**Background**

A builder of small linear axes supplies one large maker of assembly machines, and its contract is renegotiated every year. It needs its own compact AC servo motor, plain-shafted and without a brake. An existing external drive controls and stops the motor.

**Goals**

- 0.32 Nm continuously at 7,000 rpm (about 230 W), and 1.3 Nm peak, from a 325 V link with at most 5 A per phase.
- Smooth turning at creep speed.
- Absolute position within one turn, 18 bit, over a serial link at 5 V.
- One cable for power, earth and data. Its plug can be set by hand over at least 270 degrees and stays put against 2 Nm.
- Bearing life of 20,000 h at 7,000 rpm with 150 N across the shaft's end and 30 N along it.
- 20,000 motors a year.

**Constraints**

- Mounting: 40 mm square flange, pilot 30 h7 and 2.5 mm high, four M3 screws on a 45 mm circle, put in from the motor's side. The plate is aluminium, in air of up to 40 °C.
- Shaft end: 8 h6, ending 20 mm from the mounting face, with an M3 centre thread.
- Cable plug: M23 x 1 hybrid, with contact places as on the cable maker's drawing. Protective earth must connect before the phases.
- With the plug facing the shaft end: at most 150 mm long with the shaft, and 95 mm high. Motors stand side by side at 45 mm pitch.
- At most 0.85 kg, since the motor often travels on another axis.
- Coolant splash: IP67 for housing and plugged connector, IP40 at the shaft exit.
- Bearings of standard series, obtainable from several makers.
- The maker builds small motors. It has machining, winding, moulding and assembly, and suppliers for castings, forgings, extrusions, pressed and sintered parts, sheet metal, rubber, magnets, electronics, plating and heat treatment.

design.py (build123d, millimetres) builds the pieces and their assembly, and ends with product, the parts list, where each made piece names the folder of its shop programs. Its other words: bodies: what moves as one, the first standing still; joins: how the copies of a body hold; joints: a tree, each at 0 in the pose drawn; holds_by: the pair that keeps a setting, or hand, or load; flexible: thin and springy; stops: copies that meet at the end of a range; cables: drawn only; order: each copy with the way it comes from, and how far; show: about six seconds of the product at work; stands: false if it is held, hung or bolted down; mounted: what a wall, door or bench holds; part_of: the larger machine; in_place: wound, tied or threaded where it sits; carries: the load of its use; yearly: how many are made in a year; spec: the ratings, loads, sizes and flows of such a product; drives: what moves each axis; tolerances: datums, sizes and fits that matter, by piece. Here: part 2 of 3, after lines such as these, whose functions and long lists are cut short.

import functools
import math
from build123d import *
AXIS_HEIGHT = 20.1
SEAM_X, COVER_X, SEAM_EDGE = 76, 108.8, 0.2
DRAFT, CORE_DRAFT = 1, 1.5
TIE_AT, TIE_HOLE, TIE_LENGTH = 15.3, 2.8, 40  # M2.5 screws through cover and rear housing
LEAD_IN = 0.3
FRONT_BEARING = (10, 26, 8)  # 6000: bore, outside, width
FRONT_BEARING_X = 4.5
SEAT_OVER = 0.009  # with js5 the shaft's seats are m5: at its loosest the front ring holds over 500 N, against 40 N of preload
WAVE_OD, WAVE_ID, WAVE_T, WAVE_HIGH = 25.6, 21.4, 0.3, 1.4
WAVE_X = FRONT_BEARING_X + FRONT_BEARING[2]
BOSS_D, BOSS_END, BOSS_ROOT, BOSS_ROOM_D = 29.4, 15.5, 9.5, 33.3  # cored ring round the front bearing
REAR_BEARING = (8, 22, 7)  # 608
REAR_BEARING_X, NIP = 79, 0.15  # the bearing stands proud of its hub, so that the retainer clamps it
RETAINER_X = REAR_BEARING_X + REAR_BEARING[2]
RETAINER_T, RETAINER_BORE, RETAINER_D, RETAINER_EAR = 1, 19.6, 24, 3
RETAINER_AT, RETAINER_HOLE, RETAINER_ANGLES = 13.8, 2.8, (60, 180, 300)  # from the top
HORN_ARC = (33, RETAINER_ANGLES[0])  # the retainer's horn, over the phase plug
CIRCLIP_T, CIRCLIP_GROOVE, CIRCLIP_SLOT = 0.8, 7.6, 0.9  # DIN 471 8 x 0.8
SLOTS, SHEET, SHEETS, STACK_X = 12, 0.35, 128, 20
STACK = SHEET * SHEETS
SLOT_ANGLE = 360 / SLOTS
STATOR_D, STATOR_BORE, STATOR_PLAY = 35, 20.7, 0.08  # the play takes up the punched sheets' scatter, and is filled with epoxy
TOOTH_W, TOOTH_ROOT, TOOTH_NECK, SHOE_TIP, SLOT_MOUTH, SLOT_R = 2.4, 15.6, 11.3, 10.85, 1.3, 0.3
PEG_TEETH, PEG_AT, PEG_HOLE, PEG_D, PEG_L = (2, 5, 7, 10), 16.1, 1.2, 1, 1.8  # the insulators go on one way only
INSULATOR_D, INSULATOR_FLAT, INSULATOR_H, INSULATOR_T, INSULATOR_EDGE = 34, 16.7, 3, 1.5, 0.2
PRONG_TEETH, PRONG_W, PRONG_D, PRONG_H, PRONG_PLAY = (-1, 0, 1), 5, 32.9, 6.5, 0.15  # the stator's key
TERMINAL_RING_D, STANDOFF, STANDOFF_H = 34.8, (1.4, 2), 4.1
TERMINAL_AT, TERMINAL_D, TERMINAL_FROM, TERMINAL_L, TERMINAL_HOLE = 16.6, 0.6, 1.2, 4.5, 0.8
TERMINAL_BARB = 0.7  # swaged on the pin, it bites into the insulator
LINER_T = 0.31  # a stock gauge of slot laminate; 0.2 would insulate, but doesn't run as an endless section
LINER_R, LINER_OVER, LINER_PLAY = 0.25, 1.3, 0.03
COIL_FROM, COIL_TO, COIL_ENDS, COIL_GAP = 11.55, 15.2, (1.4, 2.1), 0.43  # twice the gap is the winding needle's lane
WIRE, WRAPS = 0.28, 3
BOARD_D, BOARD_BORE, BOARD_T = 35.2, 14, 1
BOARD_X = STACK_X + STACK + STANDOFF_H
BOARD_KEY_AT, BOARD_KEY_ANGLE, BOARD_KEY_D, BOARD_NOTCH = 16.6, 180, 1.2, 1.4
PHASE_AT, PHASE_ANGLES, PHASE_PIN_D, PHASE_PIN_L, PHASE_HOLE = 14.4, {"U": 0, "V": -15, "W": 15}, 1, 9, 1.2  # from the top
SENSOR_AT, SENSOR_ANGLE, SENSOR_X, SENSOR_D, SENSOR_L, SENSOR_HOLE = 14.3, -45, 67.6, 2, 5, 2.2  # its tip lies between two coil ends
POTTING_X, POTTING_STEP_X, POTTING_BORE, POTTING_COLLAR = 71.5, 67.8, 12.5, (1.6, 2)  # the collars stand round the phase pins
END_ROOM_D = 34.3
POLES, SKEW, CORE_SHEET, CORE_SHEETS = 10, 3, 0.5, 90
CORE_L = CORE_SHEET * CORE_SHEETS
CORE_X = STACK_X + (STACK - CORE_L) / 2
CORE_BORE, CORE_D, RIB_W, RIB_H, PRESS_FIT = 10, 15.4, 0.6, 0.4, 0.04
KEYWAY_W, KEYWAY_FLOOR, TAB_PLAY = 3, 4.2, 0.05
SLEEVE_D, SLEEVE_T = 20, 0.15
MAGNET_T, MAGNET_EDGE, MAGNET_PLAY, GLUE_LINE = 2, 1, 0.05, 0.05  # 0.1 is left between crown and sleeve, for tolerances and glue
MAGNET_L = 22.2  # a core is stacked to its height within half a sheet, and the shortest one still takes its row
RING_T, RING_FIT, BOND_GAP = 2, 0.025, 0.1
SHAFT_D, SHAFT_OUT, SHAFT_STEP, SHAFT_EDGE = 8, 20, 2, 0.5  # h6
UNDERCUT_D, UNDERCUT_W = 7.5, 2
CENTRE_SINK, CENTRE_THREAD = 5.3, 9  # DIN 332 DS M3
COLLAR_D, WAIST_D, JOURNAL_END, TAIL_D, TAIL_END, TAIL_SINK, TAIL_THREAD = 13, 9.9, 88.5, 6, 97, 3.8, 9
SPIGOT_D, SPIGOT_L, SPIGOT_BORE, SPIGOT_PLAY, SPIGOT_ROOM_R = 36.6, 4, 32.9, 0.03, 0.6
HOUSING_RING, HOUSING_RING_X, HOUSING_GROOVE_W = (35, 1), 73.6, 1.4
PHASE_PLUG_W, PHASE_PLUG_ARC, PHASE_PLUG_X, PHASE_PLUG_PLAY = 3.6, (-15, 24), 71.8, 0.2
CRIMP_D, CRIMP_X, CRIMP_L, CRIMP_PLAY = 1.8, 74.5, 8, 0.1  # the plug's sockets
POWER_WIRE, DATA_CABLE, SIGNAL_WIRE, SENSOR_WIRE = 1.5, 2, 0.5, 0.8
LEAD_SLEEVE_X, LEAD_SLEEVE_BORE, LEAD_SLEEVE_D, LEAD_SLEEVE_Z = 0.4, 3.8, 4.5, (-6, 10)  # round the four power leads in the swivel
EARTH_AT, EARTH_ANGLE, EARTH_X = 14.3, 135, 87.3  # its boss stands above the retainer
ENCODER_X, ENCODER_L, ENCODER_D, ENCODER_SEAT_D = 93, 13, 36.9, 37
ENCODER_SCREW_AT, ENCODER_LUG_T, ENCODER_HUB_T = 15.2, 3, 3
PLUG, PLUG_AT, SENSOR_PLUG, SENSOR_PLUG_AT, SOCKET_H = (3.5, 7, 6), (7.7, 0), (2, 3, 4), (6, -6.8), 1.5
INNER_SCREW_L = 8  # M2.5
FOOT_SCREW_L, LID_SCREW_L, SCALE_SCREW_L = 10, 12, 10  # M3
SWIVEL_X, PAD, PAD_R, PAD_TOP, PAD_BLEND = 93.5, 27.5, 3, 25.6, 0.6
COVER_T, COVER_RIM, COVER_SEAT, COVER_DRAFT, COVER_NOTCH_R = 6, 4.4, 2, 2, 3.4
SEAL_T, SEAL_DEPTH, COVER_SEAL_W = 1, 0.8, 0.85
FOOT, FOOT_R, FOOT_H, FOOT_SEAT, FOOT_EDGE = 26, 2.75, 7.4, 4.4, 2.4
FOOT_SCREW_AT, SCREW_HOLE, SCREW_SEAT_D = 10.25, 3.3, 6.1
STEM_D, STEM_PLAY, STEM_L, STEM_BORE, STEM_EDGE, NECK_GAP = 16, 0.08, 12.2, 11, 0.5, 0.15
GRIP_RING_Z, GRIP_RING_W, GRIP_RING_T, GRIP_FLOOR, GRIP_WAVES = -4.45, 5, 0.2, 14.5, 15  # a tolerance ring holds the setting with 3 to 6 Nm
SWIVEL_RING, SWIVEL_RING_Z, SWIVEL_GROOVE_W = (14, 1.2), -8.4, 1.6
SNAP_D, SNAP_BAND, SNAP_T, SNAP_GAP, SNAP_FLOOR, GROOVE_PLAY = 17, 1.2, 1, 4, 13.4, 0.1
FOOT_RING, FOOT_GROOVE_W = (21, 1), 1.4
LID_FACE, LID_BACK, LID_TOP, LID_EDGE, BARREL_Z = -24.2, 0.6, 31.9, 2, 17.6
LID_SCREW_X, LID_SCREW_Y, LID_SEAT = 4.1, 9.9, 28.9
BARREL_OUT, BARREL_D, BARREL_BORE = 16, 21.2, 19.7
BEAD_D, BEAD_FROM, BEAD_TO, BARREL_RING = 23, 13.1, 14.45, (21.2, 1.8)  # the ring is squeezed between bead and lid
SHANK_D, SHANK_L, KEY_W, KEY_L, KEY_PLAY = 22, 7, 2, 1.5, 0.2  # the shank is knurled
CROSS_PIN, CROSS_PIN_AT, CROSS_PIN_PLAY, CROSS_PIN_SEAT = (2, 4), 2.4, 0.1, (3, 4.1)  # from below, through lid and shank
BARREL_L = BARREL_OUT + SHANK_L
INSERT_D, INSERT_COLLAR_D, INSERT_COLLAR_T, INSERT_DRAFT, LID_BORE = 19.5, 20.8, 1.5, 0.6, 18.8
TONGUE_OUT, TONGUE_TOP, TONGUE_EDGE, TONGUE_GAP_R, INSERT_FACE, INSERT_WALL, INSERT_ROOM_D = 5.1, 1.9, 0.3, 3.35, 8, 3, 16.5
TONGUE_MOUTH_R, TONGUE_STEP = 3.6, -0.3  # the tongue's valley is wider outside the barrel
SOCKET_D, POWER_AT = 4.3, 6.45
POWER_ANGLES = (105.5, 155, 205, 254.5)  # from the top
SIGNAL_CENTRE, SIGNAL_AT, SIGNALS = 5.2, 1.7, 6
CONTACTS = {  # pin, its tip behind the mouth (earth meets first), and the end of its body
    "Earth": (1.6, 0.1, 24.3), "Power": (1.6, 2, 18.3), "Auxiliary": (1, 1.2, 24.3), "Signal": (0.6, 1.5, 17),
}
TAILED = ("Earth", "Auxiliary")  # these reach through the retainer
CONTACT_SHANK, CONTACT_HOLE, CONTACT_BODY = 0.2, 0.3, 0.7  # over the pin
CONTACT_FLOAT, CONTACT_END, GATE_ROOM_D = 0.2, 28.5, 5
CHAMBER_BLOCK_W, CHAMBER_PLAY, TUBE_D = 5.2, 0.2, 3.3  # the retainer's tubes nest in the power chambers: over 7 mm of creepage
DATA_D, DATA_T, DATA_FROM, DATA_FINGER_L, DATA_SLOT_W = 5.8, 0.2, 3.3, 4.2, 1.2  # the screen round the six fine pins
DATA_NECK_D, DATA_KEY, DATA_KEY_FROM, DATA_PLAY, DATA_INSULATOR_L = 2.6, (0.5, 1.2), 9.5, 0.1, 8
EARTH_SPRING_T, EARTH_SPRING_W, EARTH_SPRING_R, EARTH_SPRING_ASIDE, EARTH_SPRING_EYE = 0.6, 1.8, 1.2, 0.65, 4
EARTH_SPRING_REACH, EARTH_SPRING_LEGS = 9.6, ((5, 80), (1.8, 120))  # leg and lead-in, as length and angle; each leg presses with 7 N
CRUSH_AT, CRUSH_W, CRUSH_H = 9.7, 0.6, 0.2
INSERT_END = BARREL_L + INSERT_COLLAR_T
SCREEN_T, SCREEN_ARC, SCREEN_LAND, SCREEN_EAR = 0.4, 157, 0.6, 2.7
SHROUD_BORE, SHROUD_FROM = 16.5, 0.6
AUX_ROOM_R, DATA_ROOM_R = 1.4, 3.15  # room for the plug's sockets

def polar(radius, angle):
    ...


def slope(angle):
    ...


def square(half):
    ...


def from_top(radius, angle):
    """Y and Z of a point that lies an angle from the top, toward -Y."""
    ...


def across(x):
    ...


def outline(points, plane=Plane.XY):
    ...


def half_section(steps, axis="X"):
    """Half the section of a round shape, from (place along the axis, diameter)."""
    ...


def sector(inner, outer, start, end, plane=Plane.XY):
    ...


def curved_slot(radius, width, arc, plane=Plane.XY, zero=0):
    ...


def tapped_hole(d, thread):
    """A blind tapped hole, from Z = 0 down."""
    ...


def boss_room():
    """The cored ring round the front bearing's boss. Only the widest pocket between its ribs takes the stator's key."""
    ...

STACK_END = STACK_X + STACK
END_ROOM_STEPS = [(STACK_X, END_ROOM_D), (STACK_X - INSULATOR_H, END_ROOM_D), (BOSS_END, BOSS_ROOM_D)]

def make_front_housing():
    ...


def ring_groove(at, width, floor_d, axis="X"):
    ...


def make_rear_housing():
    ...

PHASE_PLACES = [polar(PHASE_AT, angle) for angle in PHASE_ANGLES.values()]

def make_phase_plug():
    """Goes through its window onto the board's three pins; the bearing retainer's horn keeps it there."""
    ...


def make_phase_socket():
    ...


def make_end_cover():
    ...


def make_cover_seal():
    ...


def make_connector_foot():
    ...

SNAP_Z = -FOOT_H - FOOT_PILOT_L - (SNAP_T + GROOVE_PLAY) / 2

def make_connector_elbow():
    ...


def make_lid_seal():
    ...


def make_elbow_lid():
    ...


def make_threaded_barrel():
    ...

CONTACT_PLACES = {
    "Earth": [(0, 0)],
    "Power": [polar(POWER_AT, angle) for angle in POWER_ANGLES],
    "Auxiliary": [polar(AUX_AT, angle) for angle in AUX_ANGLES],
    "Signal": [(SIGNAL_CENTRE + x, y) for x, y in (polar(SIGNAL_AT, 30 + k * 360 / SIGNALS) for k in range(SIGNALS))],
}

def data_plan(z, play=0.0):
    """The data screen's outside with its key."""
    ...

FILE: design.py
def make_contact_insert():
    """Z runs from the barrel's mouth into the lid, and X points up."""
    outer, inner = INSERT_D / 2, BARREL_BORE / 2 - SCREEN_T - 0.05
    edge, ears = (SCREEN_ARC / 2 + math.degrees((leg + 0.2) / inner) for leg in (SCREEN_LAND, SCREEN_EAR))
    at_face, back = outer - (BARREL_L - INSERT_FACE) * slope(INSERT_DRAFT), INSERT_FACE + INSERT_WALL
    with BuildPart() as insert:
        front = inner - (BARREL_L - SHROUD_FROM) * slope(INSERT_DRAFT)
        revolve(half_section([(SHROUD_FROM, 0), (SHROUD_FROM, 2 * front), (BARREL_L, 2 * inner), (INSERT_END, 2 * inner), (INSERT_END, 0)], "Z"), Axis.Z)
        for radius, places in ((SHROUD_BORE / 2, [(0, 0)]), (AUX_ROOM_R, CONTACT_PLACES["Auxiliary"]), (DATA_ROOM_R, [(SIGNAL_CENTRE, 0)])):
            for at in places:  # it stands as a shroud round the open pins
                with BuildSketch(Plane((*at, SHROUD_FROM))):
                    Circle(radius)
                extrude(amount=INSERT_FACE - SHROUD_FROM, taper=INSERT_DRAFT, mode=Mode.SUBTRACT)
        with BuildPart():  # beside the screen it fills the barrel
            revolve(half_section([(INSERT_FACE, 0), (INSERT_FACE, 2 * at_face), (BARREL_L, INSERT_D), (BARREL_L, 0)], "Z"), Axis.Z)
            extrude(sector(outer / 2, 2 * outer, edge, 360 - edge, Plane.XY.offset(BARREL_L)), amount=BARREL_L, dir=(0, 0, -1), taper=DRAFT, mode=Mode.INTERSECT)
        extrude(sector(inner - 1, INSERT_COLLAR_D / 2, ears, 360 - ears, Plane.XY.offset(BARREL_L)), amount=INSERT_COLLAR_T)
        with Locations((-INSERT_COLLAR_D / 2, 0, BARREL_L)):  # key
            Box(1, KEY_W, KEY_L, align=(Align.MIN, Align.CENTER, Align.MAX))
        with BuildSketch(Plane.XY.offset(INSERT_FACE)) as tongue:
            Circle(at_face)
            Polygon((TONGUE_TOP, TONGUE_GAP_R), (TONGUE_EDGE, outer), (-outer, outer), (-outer, -outer), (TONGUE_EDGE, -outer),
                    (TONGUE_TOP, -TONGUE_GAP_R), align=None, mode=Mode.INTERSECT)
            with Locations((outer / 2, 0)):
                SlotCenterToCenter(outer, 2 * TONGUE_GAP_R, mode=Mode.SUBTRACT)
            fillet(tongue.vertices().group_by(Axis.X)[-1], 1.3)
        extrude(amount=INSERT_FACE + TONGUE_OUT, dir=(0, 0, -1), taper=INSERT_DRAFT)
        with BuildSketch(Plane.XY.offset(TONGUE_STEP)):
            with Locations((outer / 2, 0)):
                SlotCenterToCenter(outer, 2 * TONGUE_MOUTH_R)
        extrude(amount=TONGUE_STEP + TONGUE_OUT, dir=(0, 0, -1), taper=-INSERT_DRAFT, mode=Mode.SUBTRACT)
        with BuildSketch(Plane.XY.offset(-TONGUE_OUT)):
            with Locations(*CONTACT_PLACES["Power"]):
                Circle(SOCKET_D / 2)
        extrude(amount=INSERT_FACE + TONGUE_OUT, taper=INSERT_DRAFT, mode=Mode.SUBTRACT)
        with BuildSketch(Plane.XY.offset(back)):
            Circle(INSERT_ROOM_D / 2)
        extrude(amount=INSERT_END, taper=-DRAFT, mode=Mode.SUBTRACT)
        block = curved_slot(POWER_AT, CHAMBER_BLOCK_W, (POWER_ANGLES[0], POWER_ANGLES[-1]), Plane.XY.offset(INSERT_END))
        extrude(block, amount=INSERT_END - back, dir=(0, 0, -1), taper=-INSERT_DRAFT)
        pin, _, body_end = CONTACTS["Power"]
        for z, size in ((back, pin + CONTACT_BODY), (body_end, TUBE_D)):  # a stepped chamber for each power contact
            with BuildSketch(Plane.XY.offset(z)):
                with Locations(*CONTACT_PLACES["Power"]):
                    Circle((size + CHAMBER_PLAY) / 2)
            extrude(amount=INSERT_END - z, taper=-INSERT_DRAFT, mode=Mode.SUBTRACT)
        for kind in ("Power", *TAILED):
            with Locations(*[(x, y, back) for x, y in CONTACT_PLACES[kind]]):
                Hole((CONTACTS[kind][0] + CONTACT_HOLE) / 2, INSERT_WALL)
        with Locations((SIGNAL_CENTRE, 0, back)):
            Hole((DATA_D + DATA_PLAY) / 2, INSERT_WALL)
        extrude(data_plan(DATA_KEY_FROM, DATA_PLAY), amount=back - DATA_KEY_FROM, mode=Mode.SUBTRACT)
    return insert.part


def make_screen_sleeve():
    outer = BARREL_BORE / 2
    with BuildPart() as sleeve:
        extrude(sector(outer - SCREEN_T, outer, -SCREEN_ARC / 2, SCREEN_ARC / 2), amount=INSERT_END)
        for side, align in ((1, Align.MIN), (-1, Align.MAX)):
            with PolarLocations(outer, 1, side * SCREEN_ARC / 2):
                Box(SCREEN_T, SCREEN_LAND, INSERT_END, align=(Align.MAX, align, Align.MIN))
                with Locations((0, 0, BARREL_L)):  # an ear behind the barrel
                    Box(SCREEN_T, SCREEN_EAR, INSERT_COLLAR_T, align=(Align.MAX, align, Align.MIN))
    return sleeve.part


def make_contact_retainer():
    """The insert's second half, which traps the contacts' bodies. The lid's shoulder bears on a rib that yields to the stack's tolerance."""
    with BuildPart() as retainer:
        with BuildSketch():
            Circle(INSERT_COLLAR_D / 2 - 0.3)
            with Locations((-INSERT_COLLAR_D / 2, 0)):  # room for the insert's gate
                Circle(GATE_ROOM_D / 2, mode=Mode.SUBTRACT)
        extrude(amount=INSERT_COLLAR_T, taper=DRAFT)
        rib = sector(CRUSH_AT - CRUSH_W / 2, CRUSH_AT + CRUSH_W / 2, -160, 160, Plane.XY.offset(INSERT_COLLAR_T))
        extrude(rib, amount=CRUSH_H, taper=30)
        with BuildSketch():
            with Locations(*CONTACT_PLACES["Power"]):
                Circle(TUBE_D / 2)
        extrude(amount=INSERT_END - CONTACTS["Power"][2] - CONTACT_FLOAT, dir=(0, 0, -1), taper=INSERT_DRAFT)
        with Locations(*CONTACT_PLACES["Power"]):
            Hole((POWER_WIRE + CHAMBER_PLAY) / 2)
        tails = [(at, CONTACTS[kind][0] + CONTACT_HOLE) for kind in TAILED for at in CONTACT_PLACES[kind]]
        for at, size in [*tails, ((SIGNAL_CENTRE, 0), DATA_NECK_D + DATA_PLAY)]:
            with Locations(Plane((*at, 0), z_dir=(0, 0, -1))):
                CounterSinkHole(size / 2, size / 2 + LEAD_IN, INSERT_COLLAR_T, counter_sink_angle=60)
    return retainer.part


def make_contact(kind):
    pin, tip, back = CONTACTS[kind]
    shank, body, front = pin + CONTACT_SHANK, pin + CONTACT_BODY, INSERT_FACE + INSERT_WALL
    tail = [(back, shank), (CONTACT_END - LEAD_IN, shank), (CONTACT_END, shank - LEAD_IN)] if kind in TAILED else [(back, shank)]
    with BuildPart() as contact:
        revolve(half_section([(tip, 0), (tip, pin), (INSERT_FACE, pin), (INSERT_FACE + 0.3, shank), (front, shank), (front, body), (back, body),
                              *tail, (tail[-1][0], 0)], "Z"), Axis.Z)
        fillet(contact.faces().sort_by(Axis.Z)[0].edges(), 0.45 * pin)
    return contact.part


DATA_END = INSERT_END - CONTACT_FLOAT


def make_data_screen():
    """Its fingers meet the plug's inner screen, and its neck is crimped on the data cable's braid."""
    bore = DATA_D - 2 * DATA_T
    with BuildPart() as screen:
        with Locations((SIGNAL_CENTRE, 0, DATA_FROM)):
            Cylinder(DATA_D / 2, DATA_END - DATA_FROM, align=(Align.CENTER, Align.CENTER, Align.MIN))
            Cylinder(DATA_NECK_D / 2, CONTACT_END - DATA_FROM, align=(Align.CENTER, Align.CENTER, Align.MIN))
        extrude(data_plan(DATA_KEY_FROM), amount=DATA_END - DATA_KEY_FROM)
        with Locations((SIGNAL_CENTRE, 0, DATA_FROM)):
            Cylinder(bore / 2, DATA_END - DATA_T - DATA_FROM, align=(Align.CENTER, Align.CENTER, Align.MIN), mode=Mode.SUBTRACT)
            Hole(DATA_CABLE / 2)
            with PolarLocations(bore / 2, SIGNALS, 30):
                Box(1, DATA_SLOT_W, 2 * DATA_FINGER_L, mode=Mode.SUBTRACT)
    return screen.part


def make_data_insulator():
    with BuildPart() as insulator:
        with Locations((SIGNAL_CENTRE, 0, INSERT_FACE)):
            Cylinder(DATA_D / 2 - DATA_T, DATA_INSULATOR_L, align=(Align.CENTER, Align.CENTER, Align.MIN))
        with Locations(*CONTACT_PLACES["Signal"]):
            add(make_contact("Signal"), mode=Mode.SUBTRACT)
    return insulator.part


def earth_spring_line():
    """Corners of the spring's outer face, from the eye to one tip."""
    corners = [Vector(EARTH_SPRING_REACH - polar(*EARTH_SPRING_LEGS[0])[0], 0)]
    for leg in EARTH_SPRING_LEGS:
        corners.append(corners[-1] + Vector(*polar(*leg)))
    return [(at.X, at.Y) for at in corners]


def earth_spring_flat(half):
    with BuildSketch() as flat:
        Circle(EARTH_SPRING_EYE / 2)
        with Locations((0, EARTH_SPRING_ASIDE)):
            Rectangle(2 * half, EARTH_SPRING_W)
        fillet([v for v in flat.vertices() if abs(v.X) < EARTH_SPRING_EYE], EARTH_SPRING_T / 2)
    return flat.sketch


EARTH_SPRING_HOLE = CONTACTS["Earth"][0] + CONTACT_HOLE


def make_earth_spring():
    """Soldered on the earth contact, it presses both legs into the lid's bore and so bonds the shell."""
    side = earth_spring_line()
    with BuildPart() as spring:
        with BuildSketch(Plane.XZ.offset(-EARTH_SPRING_ASIDE)):
            with BuildLine():
                FilletPolyline(*((-x, z) for x, z in reversed(side)), *side, radius=EARTH_SPRING_R + EARTH_SPRING_T)
                offset(amount=EARTH_SPRING_T, side=Side.LEFT)
            make_face()
        extrude(amount=EARTH_SPRING_W / 2, both=True)
        extrude(earth_spring_flat(EARTH_SPRING_EYE + 1), amount=EARTH_SPRING_T)
        Hole(EARTH_SPRING_HOLE / 2)
    return spring.part


# ---------------------------------------------------------------- Rotor

NECK_X, CORE_FROM, CORE_TO = -SHAFT_STEP - UNDERCUT_W, CORE_X - RING_T, CORE_X + CORE_L + RING_T
CIRCLIP_X = RETAINER_X + CIRCLIP_SLOT / 2
FRONT_SEAT, CORE_SEAT, REAR_SEAT = FRONT_BEARING[0] + SEAT_OVER, CORE_BORE + PRESS_FIT, REAR_BEARING[0] + SEAT_OVER
SHAFT_FRONT_STEPS = [
    (-SHAFT_OUT, SHAFT_D - 2 * SHAFT_EDGE), (SHAFT_EDGE - SHAFT_OUT, SHAFT_D), (NECK_X, SHAFT_D), (NECK_X + 0.7, UNDERCUT_D), (-SHAFT_STEP, UNDERCUT_D),
    (-SHAFT_STEP, FRONT_SEAT - 2 * LEAD_IN), (LEAD_IN - SHAFT_STEP, FRONT_SEAT), (WAVE_X, FRONT_SEAT), (WAVE_X, COLLAR_D), (CORE_FROM, COLLAR_D),
]
SHAFT_REAR_STEPS = [  # encoder seat, rear journal, waist and core seat
    (TAIL_END, TAIL_D - 2 * LEAD_IN), (TAIL_END - LEAD_IN, TAIL_D), (JOURNAL_END, TAIL_D), (JOURNAL_END, REAR_SEAT - 2 * LEAD_IN),
    (JOURNAL_END - LEAD_IN, REAR_SEAT), (REAR_BEARING_X, REAR_SEAT), (REAR_BEARING_X, WAIST_D), (CORE_TO + 1, WAIST_D),
    (CORE_TO, CORE_SEAT), (CORE_FROM, CORE_SEAT),
]


def centre_depth(sink):
    """How deep a 60 degree centre of that mouth is at the thread."""
    return (sink - 3) / 2 / slope(30)


def make_shaft():
    with BuildPart() as shaft:
        revolve(half_section([(-SHAFT_OUT, CENTRE_SINK), *SHAFT_FRONT_STEPS, *reversed(SHAFT_REAR_STEPS), (TAIL_END, TAIL_SINK),
                              (TAIL_END - centre_depth(TAIL_SINK), 3), (TAIL_END - centre_depth(TAIL_SINK), 0),
                              (centre_depth(CENTRE_SINK) - SHAFT_OUT, 0), (centre_depth(CENTRE_SINK) - SHAFT_OUT, 3)]), Axis.X)
        revolve(ring_groove(CIRCLIP_X, CIRCLIP_SLOT, CIRCLIP_GROOVE), Axis.X, mode=Mode.SUBTRACT)
        with BuildSketch(Plane.XY.offset(KEYWAY_FLOOR)):  # clocks the two cores
            with Locations(((CORE_X + RETAINER_X) / 2, 0)):
                SlotCenterToCenter(RETAINER_X - CORE_X, KEYWAY_W)
        extrude(amount=CORE_SEAT / 2, mode=Mode.SUBTRACT)
        with Locations(Plane((-SHAFT_OUT, 0, 0), z_dir=(-1, 0, 0))):
            add(tapped_hole(3, CENTRE_THREAD), mode=Mode.SUBTRACT)
        with Locations(across(TAIL_END)):
            add(tapped_hole(3, TAIL_THREAD), mode=Mode.SUBTRACT)
    return shaft.part


def make_rotor_lamination():
    """Its tab stands half the skew off a pole, so that the second core, turned over, makes the whole skew."""
    with BuildPart() as sheet:
        with BuildSketch() as plan:
            Circle(CORE_D / 2)
            with PolarLocations(CORE_D / 2, POLES, 180 / POLES - SKEW / 2):  # ribs that place the magnets
                Rectangle(2 * RIB_H, RIB_W)
            Circle(CORE_BORE / 2, mode=Mode.SUBTRACT)
            with Locations((KEYWAY_FLOOR + 2 * TAB_PLAY, 0)):
                Rectangle(CORE_BORE / 2 - KEYWAY_FLOOR, KEYWAY_W - TAB_PLAY, align=(Align.MIN, Align.CENTER))
            fillet(plan.vertices().sort_by_distance((0, 0, 0))[:2], CORE_SHEET / 2)
        extrude(amount=CORE_SHEET)
    return sheet.part


def make_magnet():
    seat = CORE_D / 2 + GLUE_LINE
    crown, edge = seat + MAGNET_T, seat + MAGNET_EDGE
    half = 180 / POLES - math.degrees((RIB_W / 2 + MAGNET_PLAY) / seat)
    with BuildPart() as magnet:
        with BuildSketch():
            with BuildLine():
                ThreePointArc(polar(edge, -half), (crown, 0), polar(edge, half))
                Line(polar(edge, half), polar(seat, half))
                ThreePointArc(polar(seat, half), (seat, 0), polar(seat, -half))
                Line(polar(seat, -half), polar(edge, -half))
            make_face()
        extrude(amount=MAGNET_L)
    return magnet.part


RING_D, RING_BORE = SLEEVE_D - 2 * SLEEVE_T - BOND_GAP, CORE_SEAT - RING_FIT  # the rings stand above the magnets and lead the sleeve over them
SLEEVE_L = CORE_L + RING_T


def make_balance_ring():
    with BuildPart() as ring:
        with BuildSketch():
            Circle(RING_D / 2)
            Circle(RING_BORE / 2, mode=Mode.SUBTRACT)
        extrude(amount=RING_T)
        chamfer(ring.edges().filter_by(GeomType.CIRCLE), LEAD_IN)
    return ring.part


def make_rotor_sleeve():
    with BuildPart() as sleeve:
        with BuildSketch():
            Circle(SLEEVE_D / 2)
            Circle(SLEEVE_D / 2 - SLEEVE_T, mode=Mode.SUBTRACT)
        extrude(amount=SLEEVE_L)
    return sleeve.part


def retainer_plan():
    with BuildSketch() as plan:
        Circle(RETAINER_D / 2)
        with PolarLocations(RETAINER_AT / 2, len(RETAINER_ANGLES), RETAINER_ANGLES[0]):
            SlotCenterToCenter(RETAINER_AT, 2 * RETAINER_EAR)
        add(curved_slot(RETAINER_AT, 2 * RETAINER_EAR, HORN_ARC))
        fillet([v for v in plan.vertices() if abs(math.hypot(v.X, v.Y) - RETAINER_D / 2) < 0.01 and v.X < RETAINER_D / 2 - 0.01], 0.6)
    return plan.sketch


def make_bearing_retainer():
    with BuildPart() as retainer:
        extrude(retainer_plan(), amount=RETAINER_T)
        Hole(RETAINER_BORE / 2)
        with Locations(*[polar(RETAINER_AT, angle) for angle in RETAINER_ANGLES]):
            Hole(RETAINER_HOLE / 2)
    return retainer.part


# ---------------------------------------------------------------- Stator

def beside_tooth(along, aside):
    """A point given along and aside a tooth, as seen from the middle of the slot that follows it."""
    point = Vector(along, aside).rotate(Axis.Z, -SLOT_ANGLE / 2)
    return point.X, point.Y


SLOT_BACK = TOOTH_ROOT / math.cos(math.radians(SLOT_ANGLE / 2))
PEG_PLACES = [polar(PEG_AT, tooth * SLOT_ANGLE) for tooth in PEG_TEETH]
TERMINAL_ANGLES = (-SLOT_ANGLE / 4, SLOT_ANGLE / 4)  # a coil's start and finish, from the middle of its tooth
TERMINAL_PLACES = [polar(TERMINAL_AT, tooth * SLOT_ANGLE + angle) for tooth in range(SLOTS) for angle in TERMINAL_ANGLES]


def slot_corners():
    """One slot about +X, from inside the bore round to it again, as (x, y, corner radius)."""
    side = [(STATOR_BORE / 2 - 1, -SLOT_MOUTH / 2, 0), (SHOE_TIP, -SLOT_MOUTH / 2, 0),
            (*beside_tooth(TOOTH_NECK, TOOTH_W / 2), SLOT_R), (*beside_tooth(TOOTH_ROOT, TOOTH_W / 2), SLOT_R)]
    return [*side, (SLOT_BACK, 0, 0), *((x, -y, r) for x, y, r in reversed(side))]


def slot_plan():
    corners = slot_corners()
    with BuildSketch() as slot:
        Polygon(*[corner[:2] for corner in corners], align=None)
        fillet([slot.vertices().sort_by_distance((x, y, 0))[0] for x, y, r in corners if r], SLOT_R)
    return slot.sketch


def make_stator_lamination():
    # The twelve teeth are stamped as one ring, not as loose segments
    with BuildPart() as sheet:
        with BuildSketch():
            Circle(STATOR_D / 2)
            Circle(STATOR_BORE / 2, mode=Mode.SUBTRACT)
            with PolarLocations(0, SLOTS, SLOT_ANGLE / 2):
                add(slot_plan(), mode=Mode.SUBTRACT)
            with Locations(*PEG_PLACES):
                Circle(PEG_HOLE / 2, mode=Mode.SUBTRACT)
        extrude(amount=SHEET)
    return sheet.part


def insulator_ring(outside, z=0.0):
    with BuildSketch(Plane.XY.offset(z)) as ring:
        Circle(outside / 2)
        RegularPolygon(TOOTH_ROOT, SLOTS, major_radius=False, rotation=SLOT_ANGLE / 2, mode=Mode.SUBTRACT)
    return ring.sketch


def insulator_body(outside):
    """What both insulators share. Each cap has its tooth's outline, so that the liners' ends lap it all round."""
    with BuildPart() as cap:
        with BuildSketch():  # the cheek, which keeps the coil out of the bore
            Rectangle(TOOTH_NECK, 2 * TOOTH_W, align=(Align.MIN, Align.CENTER))
            Circle(STATOR_BORE / 2, mode=Mode.SUBTRACT)
            with PolarLocations(0, 2, -SLOT_ANGLE / 2, SLOT_ANGLE, endpoint=True):
                Polygon(*[corner[:2] for corner in slot_corners()], align=None, mode=Mode.SUBTRACT)
        extrude(amount=INSULATOR_H)
        with BuildSketch(across(TOOTH_NECK)) as bar:
            Rectangle(TOOTH_W, INSULATOR_T, align=(Align.CENTER, Align.MIN))
            fillet(bar.vertices().group_by(Axis.Y)[-1], INSULATOR_EDGE)
        extrude(amount=TOOTH_ROOT - TOOTH_NECK)
    with BuildPart() as body:
        extrude(insulator_ring(outside), amount=INSULATOR_H)
        with PolarLocations(0, SLOTS):
            add(cap.part)
        with Locations(*PEG_PLACES):
            Cone(PEG_D / 2 - 0.1, PEG_D / 2, PEG_L, align=(Align.CENTER, Align.CENTER, Align.MAX))
    return body.part


@functools.cache
def make_end_insulator():
    """The front one; its three prongs clock the stator in the housing."""
    with BuildPart() as insulator:
        add(insulator_body(INSULATOR_D))
        split(bisect_by=Plane.YZ.offset(INSULATOR_FLAT), keep=Keep.BOTTOM)  # sinks the gate
        with BuildSketch(Plane.XY.offset(INSULATOR_H)):
            for tooth in PRONG_TEETH:
                with PolarLocations(TOOTH_ROOT, 1, tooth * SLOT_ANGLE):
                    Rectangle(2, PRONG_W, align=(Align.MIN, Align.CENTER))
            Circle(PRONG_D / 2, mode=Mode.INTERSECT)
        extrude(amount=PRONG_H - INSULATOR_H, taper=INSERT_DRAFT)
    return insulator.part


@functools.cache
def make_terminal_insulator():
    """The rear one, with holes for the terminal pins, stand-offs for the board, and the board's key."""
    with BuildPart() as insulator:
        add(insulator_body(TERMINAL_RING_D))
        with BuildSketch(Plane.XY.offset(INSULATOR_H)):
            with PolarLocations(TERMINAL_AT, SLOTS):
                RectangleRounded(*STANDOFF, 0.2)
        extrude(amount=STANDOFF_H - INSULATOR_H)
        with BuildSketch(Plane.XY.offset(STANDOFF_H)):
            with Locations(polar(BOARD_KEY_AT, BOARD_KEY_ANGLE)):
                Circle(BOARD_KEY_D / 2)
        extrude(amount=BOARD_T + 1, taper=2 * DRAFT)
        with BuildSketch(Plane.XY.offset(INSULATOR_H)):
            with Locations(*TERMINAL_PLACES):
                Circle(TERMINAL_D / 2)
        extrude(amount=TERMINAL_FROM - INSULATOR_H, mode=Mode.SUBTRACT)
    return insulator.part


def liner_line():
    """Corners of the liner's outer face, which follows the back of a slot, its two teeth and their shoes, with play to slide in."""
    flank = TOOTH_W / 2 + LINER_PLAY
    side = [(SHOE_TIP + LINER_PLAY, -SLOT_MOUTH / 2), beside_tooth(TOOTH_NECK + LINER_PLAY / 2, flank), beside_tooth(TOOTH_ROOT - LINER_PLAY, flank)]
    return [*side, (SLOT_BACK - LINER_PLAY, 0), *((x, -y) for x, y in reversed(side))]


def liner_section():
    with BuildSketch() as section:
        with BuildLine():
            FilletPolyline(*liner_line(), radius=LINER_R + LINER_T)
            offset(amount=LINER_T, side=Side.LEFT)
        make_face()
    return section.sketch


LINER_L = STACK + 2 * LINER_OVER


def make_slot_liner():
    with BuildPart() as liner:
        extrude(liner_section(), amount=LINER_L, dir=(0, 0, 1))
    return liner.part


@functools.cache
def make_coil():
    """The wound pack round one tooth, with its two ends wrapped on their terminal pins."""
    eye, length, level = TOOTH_W + 2 * (LINER_PLAY + LINER_T), STACK + 2 * INSULATOR_T, STACK + INSULATOR_H
    with BuildPart() as coil:
        for along, end in zip((COIL_FROM, COIL_TO), COIL_ENDS):
            with BuildSketch(Plane.YZ.offset(along)):
                half = along * slope(SLOT_ANGLE / 2) - COIL_GAP
                with Locations((0, STACK / 2)):
                    RectangleRounded(2 * half, length + 2 * end, half - eye / 2 + 0.2)
        loft()
        with BuildSketch(Plane.YZ):
            with Locations((0, STACK / 2)):
                RectangleRounded(eye, length, 0.3)
        extrude(amount=STATOR_D, mode=Mode.SUBTRACT)
        chamfer(coil.faces().filter_by(Axis.X).sort_by(Axis.X)[-1].inner_wires()[0].edges(), WIRE / 2)
        for angle in TERMINAL_ANGLES:
            with BuildSketch(Plane((*polar(COIL_TO - 1, angle), level + 0.7 * WIRE), z_dir=(*polar(1, angle), 0))):
                Circle(WIRE / 2)
            extrude(amount=TERMINAL_AT - COIL_TO + 1)
        with Locations(*[(*polar(TERMINAL_AT, angle), level) for angle in TERMINAL_ANGLES]):
            Cylinder(TERMINAL_D / 2 + WIRE, WRAPS * WIRE, align=(Align.CENTER, Align.CENTER, Align.MIN))
            Cylinder(TERMINAL_D / 2, WRAPS * WIRE, align=(Align.CENTER, Align.CENTER, Align.MIN), mode=Mode.SUBTRACT)
    return coil.part


def board_plan():
    with BuildSketch() as plan:
        Circle(BOARD_D / 2)
        Circle(BOARD_BORE / 2, mode=Mode.SUBTRACT)
        with PolarLocations(BOARD_KEY_AT + 1, 1, BOARD_KEY_ANGLE):
            SlotCenterToCenter(2, BOARD_NOTCH, mode=Mode.SUBTRACT)
        with Locations(polar(SENSOR_AT, SENSOR_ANGLE)):
            Circle(SENSOR_HOLE / 2, mode=Mode.SUBTRACT)
    return plan.sketch


def make_interconnection_board():
    with BuildPart() as board:
        extrude(board_plan(), amount=BOARD_T)
        with Locations(*TERMINAL_PLACES):
            Hole(TERMINAL_HOLE / 2)
        with Locations(*PHASE_PLACES):
            Hole(PHASE_HOLE / 2)
    return board.part


def make_pin(d, length, edge=0.0):
    with BuildPart() as pin:
        Cylinder(d / 2, length, align=(Align.CENTER, Align.CENTER, Align.MIN))
        if edge:
            chamfer(pin.edges().filter_by(GeomType.CIRCLE), edge)
    return pin.part


def make_terminal_pin():
    with BuildPart() as pin:
        revolve(half_section([(0, 0), (0, TERMINAL_D), (LEAD_IN, TERMINAL_BARB), (4 * LEAD_IN, TERMINAL_BARB), (4 * LEAD_IN, TERMINAL_D),
                              (TERMINAL_L, TERMINAL_D), (TERMINAL_L, 0)], "Z"), Axis.Z)
    return pin.part


def make_thermistor():
    with BuildPart() as sensor:
        Cylinder(SENSOR_D / 2, SENSOR_L, align=(Align.CENTER, Align.CENTER, Align.MIN))
        fillet(sensor.faces().sort_by(Axis.Z)[0].edges(), 0.4 * SENSOR_D)
    return sensor.part


def make_stator_potting():
    """Resin, poured under vacuum round a mandrel: it closes the slots, covers coil ends and board, and leads their heat to the housing."""
    board = BOARD_X - STACK_X
    front = [(BOSS_END, STATOR_BORE), *reversed(END_ROOM_STEPS[1:]), (STACK_X - LINER_OVER, END_ROOM_D), (STACK_X - LINER_OVER, STATOR_BORE)]
    rear = [(STACK_END + LINER_OVER, STATOR_BORE), (STACK_END + LINER_OVER, SPIGOT_D), (POTTING_X, SPIGOT_D), (POTTING_X, POTTING_BORE),
            (POTTING_STEP_X, POTTING_BORE), (POTTING_STEP_X, STATOR_BORE)]
    mouth = slot_corners()[0][:2]
    lined_slot = (outline([mouth, *liner_line(), (mouth[0], -mouth[1])]) - liner_section() - Circle(STATOR_BORE / 2 + GLUE_LINE)).faces().sort_by(SortBy.AREA)[-1]
    with BuildPart() as potting:
        for steps in (front, rear):
            revolve(half_section([(x - STACK_X, d) for x, d in steps], "Z"), Axis.Z)
        with BuildSketch(Plane.XY.offset(-LINER_OVER)):
            with PolarLocations(0, SLOTS, SLOT_ANGLE / 2):
                add(lined_slot)
        extrude(amount=LINER_L)
        add(STATOR.inverse() * MOTOR * boss_room())
        with BuildSketch(Plane.XY.offset(POTTING_X - STACK_X)):
            with Locations(*PHASE_PLACES):
                Circle(POTTING_COLLAR[0] / 2)
        extrude(amount=POTTING_COLLAR[1])
        add([Rot(180, 0, 0) * make_end_insulator(), Pos(0, 0, STACK) * make_terminal_insulator()], mode=Mode.SUBTRACT)
        with PolarLocations(0, SLOTS):
            add(make_coil(), mode=Mode.SUBTRACT)
        extrude(Pos(0, 0, board) * board_plan(), amount=BOARD_T, mode=Mode.SUBTRACT)
        with Locations(*[(*at, STACK + TERMINAL_FROM) for at in TERMINAL_PLACES]):
            add(make_pin(TERMINAL_D, TERMINAL_L), mode=Mode.SUBTRACT)
        with Locations(*[(*at, board) for at in PHASE_PLACES]):
            add(make_pin(PHASE_PIN_D, PHASE_PIN_L), mode=Mode.SUBTRACT)
        with Locations((*polar(SENSOR_AT, SENSOR_ANGLE), SENSOR_X - STACK_X)):
            add(make_thermistor(), mode=Mode.SUBTRACT)
    return potting.part


# ---------------------------------------------------------------- Encoder, bought; Z runs to the rear from its seat

SCALE_D, SCALE_Z, SCALE_T, SCALE_GAP, ENCODER_ROOM_D, ENCODER_EYE, ENCODER_PCB = 23.5, 1.5, 1.2, 0.6, 24.4, 10, 1.2


def make_encoder_housing():
    with BuildPart() as housing:
        revolve(half_section([(0, ENCODER_EYE), (0, ENCODER_D - 2 * LEAD_IN), (LEAD_IN, ENCODER_D), (ENCODER_LUG_T, ENCODER_D), (ENCODER_LUG_T, ENCODER_ROOM_D + 1.2),
                              (ENCODER_L, ENCODER_ROOM_D + 1.2), (ENCODER_L, ENCODER_ROOM_D), (1, ENCODER_ROOM_D), (1, ENCODER_EYE)], "Z"), Axis.Z)
        with Locations((0, -ENCODER_SCREW_AT), (0, ENCODER_SCREW_AT)):
            Hole(TIE_HOLE / 2)
    return housing.part

def make_encoder_electronics():
    """Sensing board and processing board, with the two keyed sockets."""
    low, high, frame = SCALE_Z + SCALE_T + SCALE_GAP, ENCODER_L - SOCKET_H, ENCODER_ROOM_D - 3
    with BuildPart() as boards:
        revolve(half_section([(low, ENCODER_EYE), (low, ENCODER_ROOM_D), (high, ENCODER_ROOM_D), (high, ENCODER_EYE), (high - ENCODER_PCB, ENCODER_EYE),
                              (high - ENCODER_PCB, frame), (low + ENCODER_PCB, frame), (low + ENCODER_PCB, ENCODER_EYE)], "Z"), Axis.Z)
        for size, at in ((PLUG, PLUG_AT), (SENSOR_PLUG, SENSOR_PLUG_AT)):
            with Locations((*at, high)):
                Box(size[0] + 1.4, size[1] + 1.4, SOCKET_H, align=(Align.CENTER, Align.CENTER, Align.MIN))
                add(make_board_plug(size), mode=Mode.SUBTRACT)
    return boards.part


def make_board_plug(size):
    with BuildPart() as plug:
        with BuildSketch() as plan:
            Rectangle(*size[:2])
            chamfer(plan.vertices().group_by(Axis.X)[0], size[0] / 4)  # keyed
        extrude(amount=size[2])
    return plug.part


def make_encoder_scale():
    end, hub = TAIL_END - ENCODER_X, ENCODER_EYE - 1
    with BuildPart() as scale_hub:
        revolve(half_section([(-2, TAIL_D), (-2, hub), (SCALE_Z, hub), (SCALE_Z, SCALE_D), (SCALE_Z + SCALE_T, SCALE_D), (SCALE_Z + SCALE_T, hub),
                              (end + ENCODER_HUB_T, hub), (end + ENCODER_HUB_T, SCREW_HOLE), (end, SCREW_HOLE), (end, TAIL_D)], "Z"), Axis.Z)
    return scale_hub.part


# ---------------------------------------------------------------- Standard parts

def make_screw(d, length, head_d, head_h, slot=False):
    """A six-lobe pan head screw; the foot's also have a slot."""
    lobe = 0.27 * head_d
    with BuildPart() as screw:
        revolve(half_section([(head_h, 0), (head_h, head_d), (0, head_d), (0, d), (0.3 - length, d), (-length, d - 0.6), (-length, 0)], "Z"), Axis.Z)
        fillet(screw.faces().sort_by(Axis.Z)[-1].edges(), head_h * (0.2 if slot else 0.4))
        with BuildSketch(Plane.XY.offset(head_h)):
            Circle(lobe)
            with PolarLocations(1.1 * lobe, 6, 30):
                Circle(0.4 * lobe, mode=Mode.SUBTRACT)
        extrude(amount=-0.55 * head_h, mode=Mode.SUBTRACT)
        if slot:
            with Locations((0, 0, head_h)):
                Box(head_d - 0.8, 0.7, 0.8 * head_h, mode=Mode.SUBTRACT)
    return screw.part


def make_o_ring(bore, cord):
    with BuildPart() as ring:
        Torus((bore + cord) / 2, cord / 2)
    return ring.part


def ball_set(bore, outside):
    """Pitch radius and ball radius."""
    return (bore + outside) / 4, 0.14 * (outside - bore)


def make_bearing_inner(bore, outside, width):
    rim, (pitch, ball) = bore + 0.32 * (outside - bore), ball_set(bore, outside)
    face = [(0.3, bore), (0, bore + 0.6), (0, rim - 0.8), (0.4, rim - 0.6), (0.4, rim)]
    with BuildPart() as ring:
        revolve(half_section(face + [(width - z, d) for z, d in reversed(face)], "Z"), Axis.Z)
        with Locations((0, 0, width / 2)):
            Torus(pitch, ball + 0.02, mode=Mode.SUBTRACT)
    return ring.part


def make_bearing_outer(bore, outside, width):
    span, (pitch, ball) = outside - bore, ball_set(bore, outside)
    face = [(0.07, 0.34), (0.04, 0.42), (0.04, 0.66), (0.08, 0.69), (0.08, 0.73), (0.04, 0.75), (0.04, 0.81), (0, 0.82)]  # shares of width and span
    face = [(deep * width, bore + share * span) for deep, share in face] + [(0, outside - 0.6), (0.3, outside)]
    with BuildPart() as ring:
        revolve(half_section(face + [(width - z, d) for z, d in reversed(face)], "Z"), Axis.Z)
        with Locations((0, 0, width / 2)):
            Torus(pitch, ball)
    return ring.part


def make_cap_screw(d, length, head_d, key):
    with BuildPart() as screw:
        revolve(half_section([(d, 0), (d, head_d - 0.4), (0.9 * d, head_d), (0, head_d), (0, d), (0.3 - length, d), (-length, d - 0.6), (-length, 0)], "Z"), Axis.Z)
        with BuildSketch(Plane.XY.offset(d)):
            RegularPolygon(key / 2, 6, major_radius=False)
        extrude(amount=-0.55 * d, mode=Mode.SUBTRACT)
    return screw.part


def make_wave_washer():
    wave = (WAVE_HIGH - WAVE_T) / 2
    rims = [Edge.make_spline([(*polar(d / 2, a), wave + polar(wave, 3 * a)[0]) for a in range(0, 360, 10)], periodic=True) for d in (WAVE_ID, WAVE_OD)]
    with BuildPart() as washer:
        extrude(Face.make_surface_from_curves(*rims), amount=WAVE_T, dir=(0, 0, 1))
    return washer.part


def make_circlip():
    inner, lug, band, lug_w, gap, eye = CIRCLIP_GROOVE / 2, 3.2, 1.5, 2.4, 1.8, 1.2
    aside = (gap + lug_w) / 2
    with BuildPart() as ring:
        with BuildSketch() as flat:
            with Locations((0, 0.2 * band)):
                Circle(inner + 0.8 * band)
            with Locations((-aside, -0.6 * inner), (aside, -0.6 * inner)):
                Rectangle(lug_w, inner + lug, align=(Align.CENTER, Align.MAX))
            Circle(inner + lug, mode=Mode.INTERSECT)
            Circle(inner, mode=Mode.SUBTRACT)
            Rectangle(gap, inner + 2 * lug, align=(Align.CENTER, Align.MAX), mode=Mode.SUBTRACT)
            fillet(flat.vertices(), 0.15 * band)
            down = math.sqrt((inner + lug - eye) ** 2 - aside**2)
            with Locations((-aside, -down), (aside, -down)):
                Circle(eye / 2, mode=Mode.SUBTRACT)
        extrude(amount=CIRCLIP_T)
    return ring.part


def make_snap_ring():
    with BuildPart() as ring:
        with BuildSketch():
            Circle(SNAP_D / 2)
            Circle(SNAP_D / 2 - SNAP_BAND, mode=Mode.SUBTRACT)
            Rectangle(SNAP_D, SNAP_GAP, align=(Align.MIN, Align.CENTER), mode=Mode.SUBTRACT)
        extrude(amount=SNAP_T / 2, both=True)
    return ring.part


def make_tolerance_ring():
    band, crest, step = GRIP_FLOOR / 2 + GRIP_RING_T, STEM_D / 2 + 0.1, 360 / (GRIP_WAVES + 1)
    wave = [polar(band - GRIP_RING_T / 2, -0.3 * step), polar(crest, -0.05 * step), polar(crest, 0.05 * step), polar(band - GRIP_RING_T / 2, 0.3 * step)]
    with BuildPart() as ring:
        with BuildSketch():
            Circle(band)
            Circle(GRIP_FLOOR / 2, mode=Mode.SUBTRACT)
            Rectangle(STEM_D, 1.5, align=(Align.MIN, Align.CENTER), mode=Mode.SUBTRACT)
        extrude(amount=GRIP_RING_W / 2, both=True)
        with BuildSketch():
            with PolarLocations(0, GRIP_WAVES, step, 360 - step):
                Polygon(*wave, align=None)
        extrude(amount=GRIP_RING_W / 2 - 0.8, both=True)
    return ring.part


TAG_T, TAG_RING, TAG_HOLE, TAG_BARREL, TAG_BARREL_D, TAG_TURN = 0.5, 5, 2.7, (4, 8), 2.4, -10
LOCK_WASHER = (2.7, 5.5, 0.6)  # DIN 6798 A: bore, outside, height as fitted


def make_lock_washer():
    bore, outside, height = LOCK_WASHER
    with BuildPart() as washer:
        with BuildSketch():
            Circle(outside / 2)
            Circle(bore / 2, mode=Mode.SUBTRACT)
            with PolarLocations(outside / 2, 9):
                Rectangle(1.4, 0.3, mode=Mode.SUBTRACT)
        extrude(amount=height)
    return washer.part


def make_lead_sleeve():
    with BuildPart() as sleeve:
        with BuildSketch():
            Circle(LEAD_SLEEVE_D / 2)
            Circle(LEAD_SLEEVE_BORE / 2, mode=Mode.SUBTRACT)
        extrude(amount=LEAD_SLEEVE_Z[1] - LEAD_SLEEVE_Z[0])
    return sleeve.part


def make_earth_tag():
    with BuildPart() as tag:
        with BuildSketch():
            Circle(TAG_RING / 2)
            Rectangle(TAG_BARREL[0] + 1, TAG_BARREL_D - TAG_T, align=(Align.MIN, Align.CENTER))
            Circle(TAG_HOLE / 2, mode=Mode.SUBTRACT)
        extrude(amount=TAG_T)
        with BuildSketch(across(TAG_BARREL[0])):
            with Locations((0, TAG_BARREL_D / 2 + 0.05)):
                Circle(TAG_BARREL_D / 2)
                Circle(POWER_WIRE / 2 - 0.1, mode=Mode.SUBTRACT)
        extrude(amount=TAG_BARREL[1] - TAG_BARREL[0])
    return tag.part


# ---------------------------------------------------------------- Places

def on_axis(x, turn=0.0, height=0.0):
    """Z along the shaft toward the rear, X up and then turned."""
    return Plane((x, 0, AXIS_HEIGHT + height), x_dir=(0, 0, 1), z_dir=(1, 0, 0)).location * Rot(0, 0, turn)


MOTOR = Pos(0, 0, AXIS_HEIGHT)
ON_PAD = MOTOR * Pos(SWIVEL_X, 0, PAD_TOP)
SWIVEL = ON_PAD * Pos(0, 0, FOOT_H)
MOUTH = on_axis(SWIVEL_X + LID_FACE - BARREL_OUT, height=PAD_TOP + FOOT_H + BARREL_Z)
STATOR = on_axis(STACK_X)
SENSOR = on_axis(SENSOR_X) * Pos(*polar(SENSOR_AT, SENSOR_ANGLE))
EARTH = on_axis(EARTH_X) * Location(polar(EARTH_AT, EARTH_ANGLE), TAG_TURN)
IN_SOCKET = on_axis(ENCODER_X + ENCODER_L - SOCKET_H)
CORES = (on_axis(CORE_X), on_axis(CORE_X + CORE_L) * Rot(180, 0, 0))  # the second is turned over
CORE_PLACES = [*(CORES[0] * Pos(0, 0, k * CORE_SHEET) for k in range(CORE_SHEETS // 2)), *(CORES[1] * Pos(0, 0, k * CORE_SHEET) for k in reversed(range(CORE_SHEETS // 2)))]
MAGNET_X = CORE_X + CORE_L / 2 - MAGNET_L  # the rows meet where the cores do, and stand clear of the rings
MAGNET_TURNS = [(row, (row - 0.5) * SKEW + k * 360 / POLES) for row in (0, 1) for k in range(POLES)]

if __name__ == "__main__":
    stator_sheet, rotor_sheet, liner = make_stator_lamination(), make_rotor_lamination(), make_slot_liner()
    coil, magnet, balance_ring = make_coil(), make_magnet(), make_balance_ring()
    terminal_pin, phase_pin, phase_socket = make_terminal_pin(), make_pin(PHASE_PIN_D, PHASE_PIN_L, LEAD_IN), make_phase_socket()
    contact = {kind: make_contact(kind) for kind in CONTACTS}
    tie_screw, inner_screw = make_screw(2.5, TIE_LENGTH, 5, 2.1), make_cap_screw(2.5, INNER_SCREW_L, 4.5, 2)
    foot_screw, lid_screw = make_screw(3, FOOT_SCREW_L, 5.5, 2.4, slot=True), make_screw(3, LID_SCREW_L, 5.6, 2.4)
    assembly = Compound(children=[
        MOTOR * make_front_housing(),  # Front housing-1
        MOTOR * make_rear_housing(),  # Rear housing-1
        on_axis(HOUSING_RING_X) * make_o_ring(*HOUSING_RING),  # Housing O-ring-1
        MOTOR * Pos(COVER_X, 0, 0) * make_end_cover(),  # End cover-1
        MOTOR * Pos(COVER_X + SEAL_DEPTH - SEAL_T, 0, 0) * make_cover_seal(),  # Cover seal-1
        *[on_axis(COVER_X + COVER_SEAT) * Pos(*at) * tie_screw for at in square(TIE_AT)],  # Tie screw
        *[STATOR * Pos(0, 0, k * SHEET) * stator_sheet for k in range(SHEETS)],  # Stator lamination
        *[STATOR * Location((0, 0, -LINER_OVER), (k + 0.5) * SLOT_ANGLE) * liner for k in range(SLOTS)],  # Slot liner
        STATOR * Rot(180, 0, 0) * make_end_insulator(),  # End insulator-1
        STATOR * Pos(0, 0, STACK) * make_terminal_insulator(),  # Terminal insulator-1
        *[STATOR * Pos(*at, STACK + TERMINAL_FROM) * terminal_pin for at in TERMINAL_PLACES],  # Terminal pin
        *[STATOR * Rot(0, 0, k * SLOT_ANGLE) * coil for k in range(SLOTS)],  # Stator coil
        SENSOR * make_thermistor(),  # Thermistor-1
        on_axis(BOARD_X) * make_interconnection_board(),  # Interconnection board-1
        *[on_axis(BOARD_X) * Pos(*at) * phase_pin for at in PHASE_PLACES],  # Phase pin
        STATOR * make_stator_potting(),  # Stator potting-1
        on_axis(PHASE_PLUG_X) * make_phase_plug(),  # Phase plug-1
        *[on_axis(CRIMP_X) * Pos(*at) * phase_socket for at in PHASE_PLACES],  # Phase socket
        MOTOR * make_shaft(),  # Shaft-1
        *[on_axis(x) * balance_ring for x in (CORE_FROM, CORE_TO - RING_T)],  # Balance ring
        *[place * rotor_sheet for place in CORE_PLACES],  # Rotor lamination
        *[on_axis(MAGNET_X + row * MAGNET_L, turn) * magnet for row, turn in MAGNET_TURNS],  # Rotor magnet
        on_axis(CORE_X - RING_T / 2) * make_rotor_sleeve(),  # Rotor sleeve-1
        on_axis(FRONT_BEARING_X) * make_bearing_inner(*FRONT_BEARING),  # Front bearing inner ring-1
        on_axis(FRONT_BEARING_X) * make_bearing_outer(*FRONT_BEARING),  # Front bearing outer ring-1
        on_axis(WAVE_X) * make_wave_washer(),  # Wave washer-1
        on_axis(REAR_BEARING_X) * make_bearing_inner(*REAR_BEARING),  # Rear bearing inner ring-1
        on_axis(REAR_BEARING_X) * make_bearing_outer(*REAR_BEARING),  # Rear bearing outer ring-1
        on_axis(RETAINER_X) * make_circlip(),  # Circlip-1
        on_axis(RETAINER_X) * make_bearing_retainer(),  # Bearing retainer-1
        *[on_axis(RETAINER_X + RETAINER_T) * Pos(*polar(RETAINER_AT, angle)) * inner_screw for angle in RETAINER_ANGLES],  # Retainer screw, thread lock
        EARTH * make_earth_tag(),  # Earth tag-1
        EARTH * Pos(0, 0, TAG_T) * make_lock_washer(),  # Earth lock washer-1
        EARTH * Pos(0, 0, TAG_T + LOCK_WASHER[2]) * inner_screw,  # Earth screw-1
        on_axis(ENCODER_X) * make_encoder_housing(),  # Encoder housing-1
        on_axis(ENCODER_X) * make_encoder_electronics(),  # Encoder electronics-1
        on_axis(ENCODER_X) * make_encoder_scale(),  # Encoder scale-1
        *[on_axis(ENCODER_X + ENCODER_LUG_T) * Pos(0, side * ENCODER_SCREW_AT) * inner_screw for side in (-1, 1)],  # Encoder screw, thread lock
        on_axis(TAIL_END + ENCODER_HUB_T) * make_cap_screw(3, SCALE_SCREW_L, 5.5, 2.5),  # Scale screw, thread lock-1
        IN_SOCKET * Pos(*PLUG_AT) * make_board_plug(PLUG),  # Encoder plug-1
        IN_SOCKET * Pos(*SENSOR_PLUG_AT) * make_board_plug(SENSOR_PLUG),  # Thermistor plug-1
        ON_PAD * make_connector_foot(),  # Connector foot-1
        ON_PAD * Pos(0, 0, SEAL_DEPTH / 2) * make_o_ring(*FOOT_RING),  # Foot O-ring-1
        *[ON_PAD * Location((*at, FOOT_SEAT), 90) * foot_screw for at in square(FOOT_SCREW_AT)],  # Foot screw
        SWIVEL * make_connector_elbow(),  # Connector elbow-1
        SWIVEL * Pos(0, 0, SWIVEL_RING_Z) * make_o_ring(*SWIVEL_RING),  # Swivel O-ring-1
        SWIVEL * Pos(0, 0, GRIP_RING_Z) * make_tolerance_ring(),  # Tolerance ring-1
        SWIVEL * Pos(LEAD_SLEEVE_X, 0, LEAD_SLEEVE_Z[0]) * make_lead_sleeve(),  # Lead sleeve-1
        SWIVEL * Pos(0, 0, SNAP_Z) * make_snap_ring(),  # Swivel snap ring-1
        SWIVEL * make_lid_seal(),  # Lid seal-1
        SWIVEL * make_elbow_lid(),  # Elbow lid-1
        *[SWIVEL * Pos(LID_SCREW_X, side * LID_SCREW_Y, LID_SEAT) * lid_screw for side in (-1, 1)],  # Lid screw
        MOUTH * make_threaded_barrel(),  # Threaded barrel-1
        SWIVEL * Pos(LID_FACE + CROSS_PIN_AT, 0, BARREL_Z - BARREL_BORE / 2 - CROSS_PIN_PLAY - CROSS_PIN[1]) * make_pin(*CROSS_PIN, 0.2),  # Barrel pin-1
        MOUTH * Pos(0, 0, (BEAD_TO + BARREL_OUT) / 2) * make_o_ring(*BARREL_RING),  # Barrel O-ring-1
        MOUTH * make_contact_insert(),  # Contact insert-1
        MOUTH * Pos(0, 0, INSERT_END) * make_contact_retainer(),  # Contact retainer-1
        MOUTH * make_screen_sleeve(),  # Screen sleeve-1
        MOUTH * make_data_screen(),  # Data screen-1
        MOUTH * make_data_insulator(),  # Data insulator-1
        MOUTH * contact["Earth"],  # Earth contact-1
        MOUTH * Location((0, 0, INSERT_END + INSERT_COLLAR_T), -90) * make_earth_spring(),  # Earth spring-1
        *[MOUTH * Pos(*at) * contact["Power"] for at in CONTACT_PLACES["Power"]],  # Power contact
        *[MOUTH * Pos(*at) * contact["Auxiliary"] for at in CONTACT_PLACES["Auxiliary"]],  # Auxiliary contact
        *[MOUTH * Pos(*at) * contact["Signal"] for at in CONTACT_PLACES["Signal"]],  # Signal contact
    ])


# ---------------------------------------------------------------- Wires

REAR, FRONT, UP, DOWN = [1, 0, 0], [-1, 0, 0], [0, 0, 1], [0, 0, -1]
LANE = POWER_WIRE / 2 + 0.02  # the four power leads lie in a square, close to the swivel's axis
DATA_LANE = LEAD_SLEEVE_X + (LEAD_SLEEVE_D + DATA_CABLE) / 2 + 0.05
BEND = 3.3  # least radius, in diameters


def spot(place, *at):
    return [round(v, 3) for v in (place * Pos(*at)).position]


def power_lead(kind, number, side, row, hump):
    """From a contact through the lid, over a hump (x, y, z) that gives slack for the swing, and down the sleeve."""
    at, x, y = CONTACT_PLACES[kind][number], LEAD_SLEEVE_X + row * LANE, side * LANE
    start = [CONTACT_END] if kind in TAILED else [CONTACTS[kind][2], INSERT_END + INSERT_COLLAR_T]
    return [
        *(["connector", spot(MOUTH, *at, z), REAR] for z in start),
        ["connector", spot(SWIVEL, *hump), [1, round((y - hump[1]) / 4.5, 2), 0]],
        ["connector", spot(SWIVEL, x, y, LEAD_SLEEVE_Z[1]), DOWN],
        ["stator", spot(SWIVEL, x, y, LEAD_SLEEVE_Z[0]), DOWN],
    ]


def phase_wire(phase, finish, lead, bend, way):
    socket = from_top(PHASE_AT, PHASE_ANGLES[phase])
    return {"d": POWER_WIRE, "finish": finish, "through": [
        *lead, ["stator", spot(MOTOR, *bend), way],
        *(["stator", spot(MOTOR, x, *socket), FRONT] for x in (RETAINER_X, CRIMP_X + CRIMP_L)),
    ]}


def earth_wire():
    return {"d": POWER_WIRE, "finish": "green plastic", "through": [
        *power_lead("Earth", 0, -1, 1, (-4.7, -0.6, 19)),
        ["stator", spot(MOTOR, 92.5, -2.8, 20), [-0.4, -0.75, -1]],
        ["stator", spot(MOTOR, 90.8, -6.6, 11), [-0.2, -0.2, -1]],
        ["stator", spot(EARTH, TAG_BARREL[1], 0, TAG_BARREL_D / 2), [0, *from_top(-1, TAG_TURN)]],
    ]}


def signal_wire(number):
    """One core of the data cable, inside the data screen."""
    core = polar(SIGNAL_WIRE + 0.05, 30 + number * 360 / SIGNALS)
    return {"d": SIGNAL_WIRE, "finish": "white plastic", "through": [
        ["connector", spot(MOUTH, *CONTACT_PLACES["Signal"][number], CONTACTS["Signal"][2]), REAR],
        ["connector", spot(MOUTH, SIGNAL_CENTRE + core[0], core[1], DATA_END), REAR],
    ]}


def data_cable():
    bend, lane, plug_top = BEND * DATA_CABLE, SWIVEL_X + DATA_LANE, PLUG_AT[0] + PLUG[0] / 2
    return {"d": DATA_CABLE, "finish": "grey plastic", "through": [
        *(["connector", spot(MOUTH, SIGNAL_CENTRE, 0, z), REAR] for z in (DATA_END, CONTACT_END)),
        ["connector", spot(SWIVEL, DATA_LANE - bend, 0, 25), REAR],
        ["connector", spot(SWIVEL, DATA_LANE, 0, 25 - bend), DOWN],
        ["stator", spot(MOTOR, lane, 0, plug_top + 2 * bend), DOWN],
        ["stator", spot(MOTOR, lane + bend, 0, plug_top + bend), REAR],
        ["stator", spot(MOTOR, lane + 2 * bend, 0, plug_top), DOWN],
    ]}
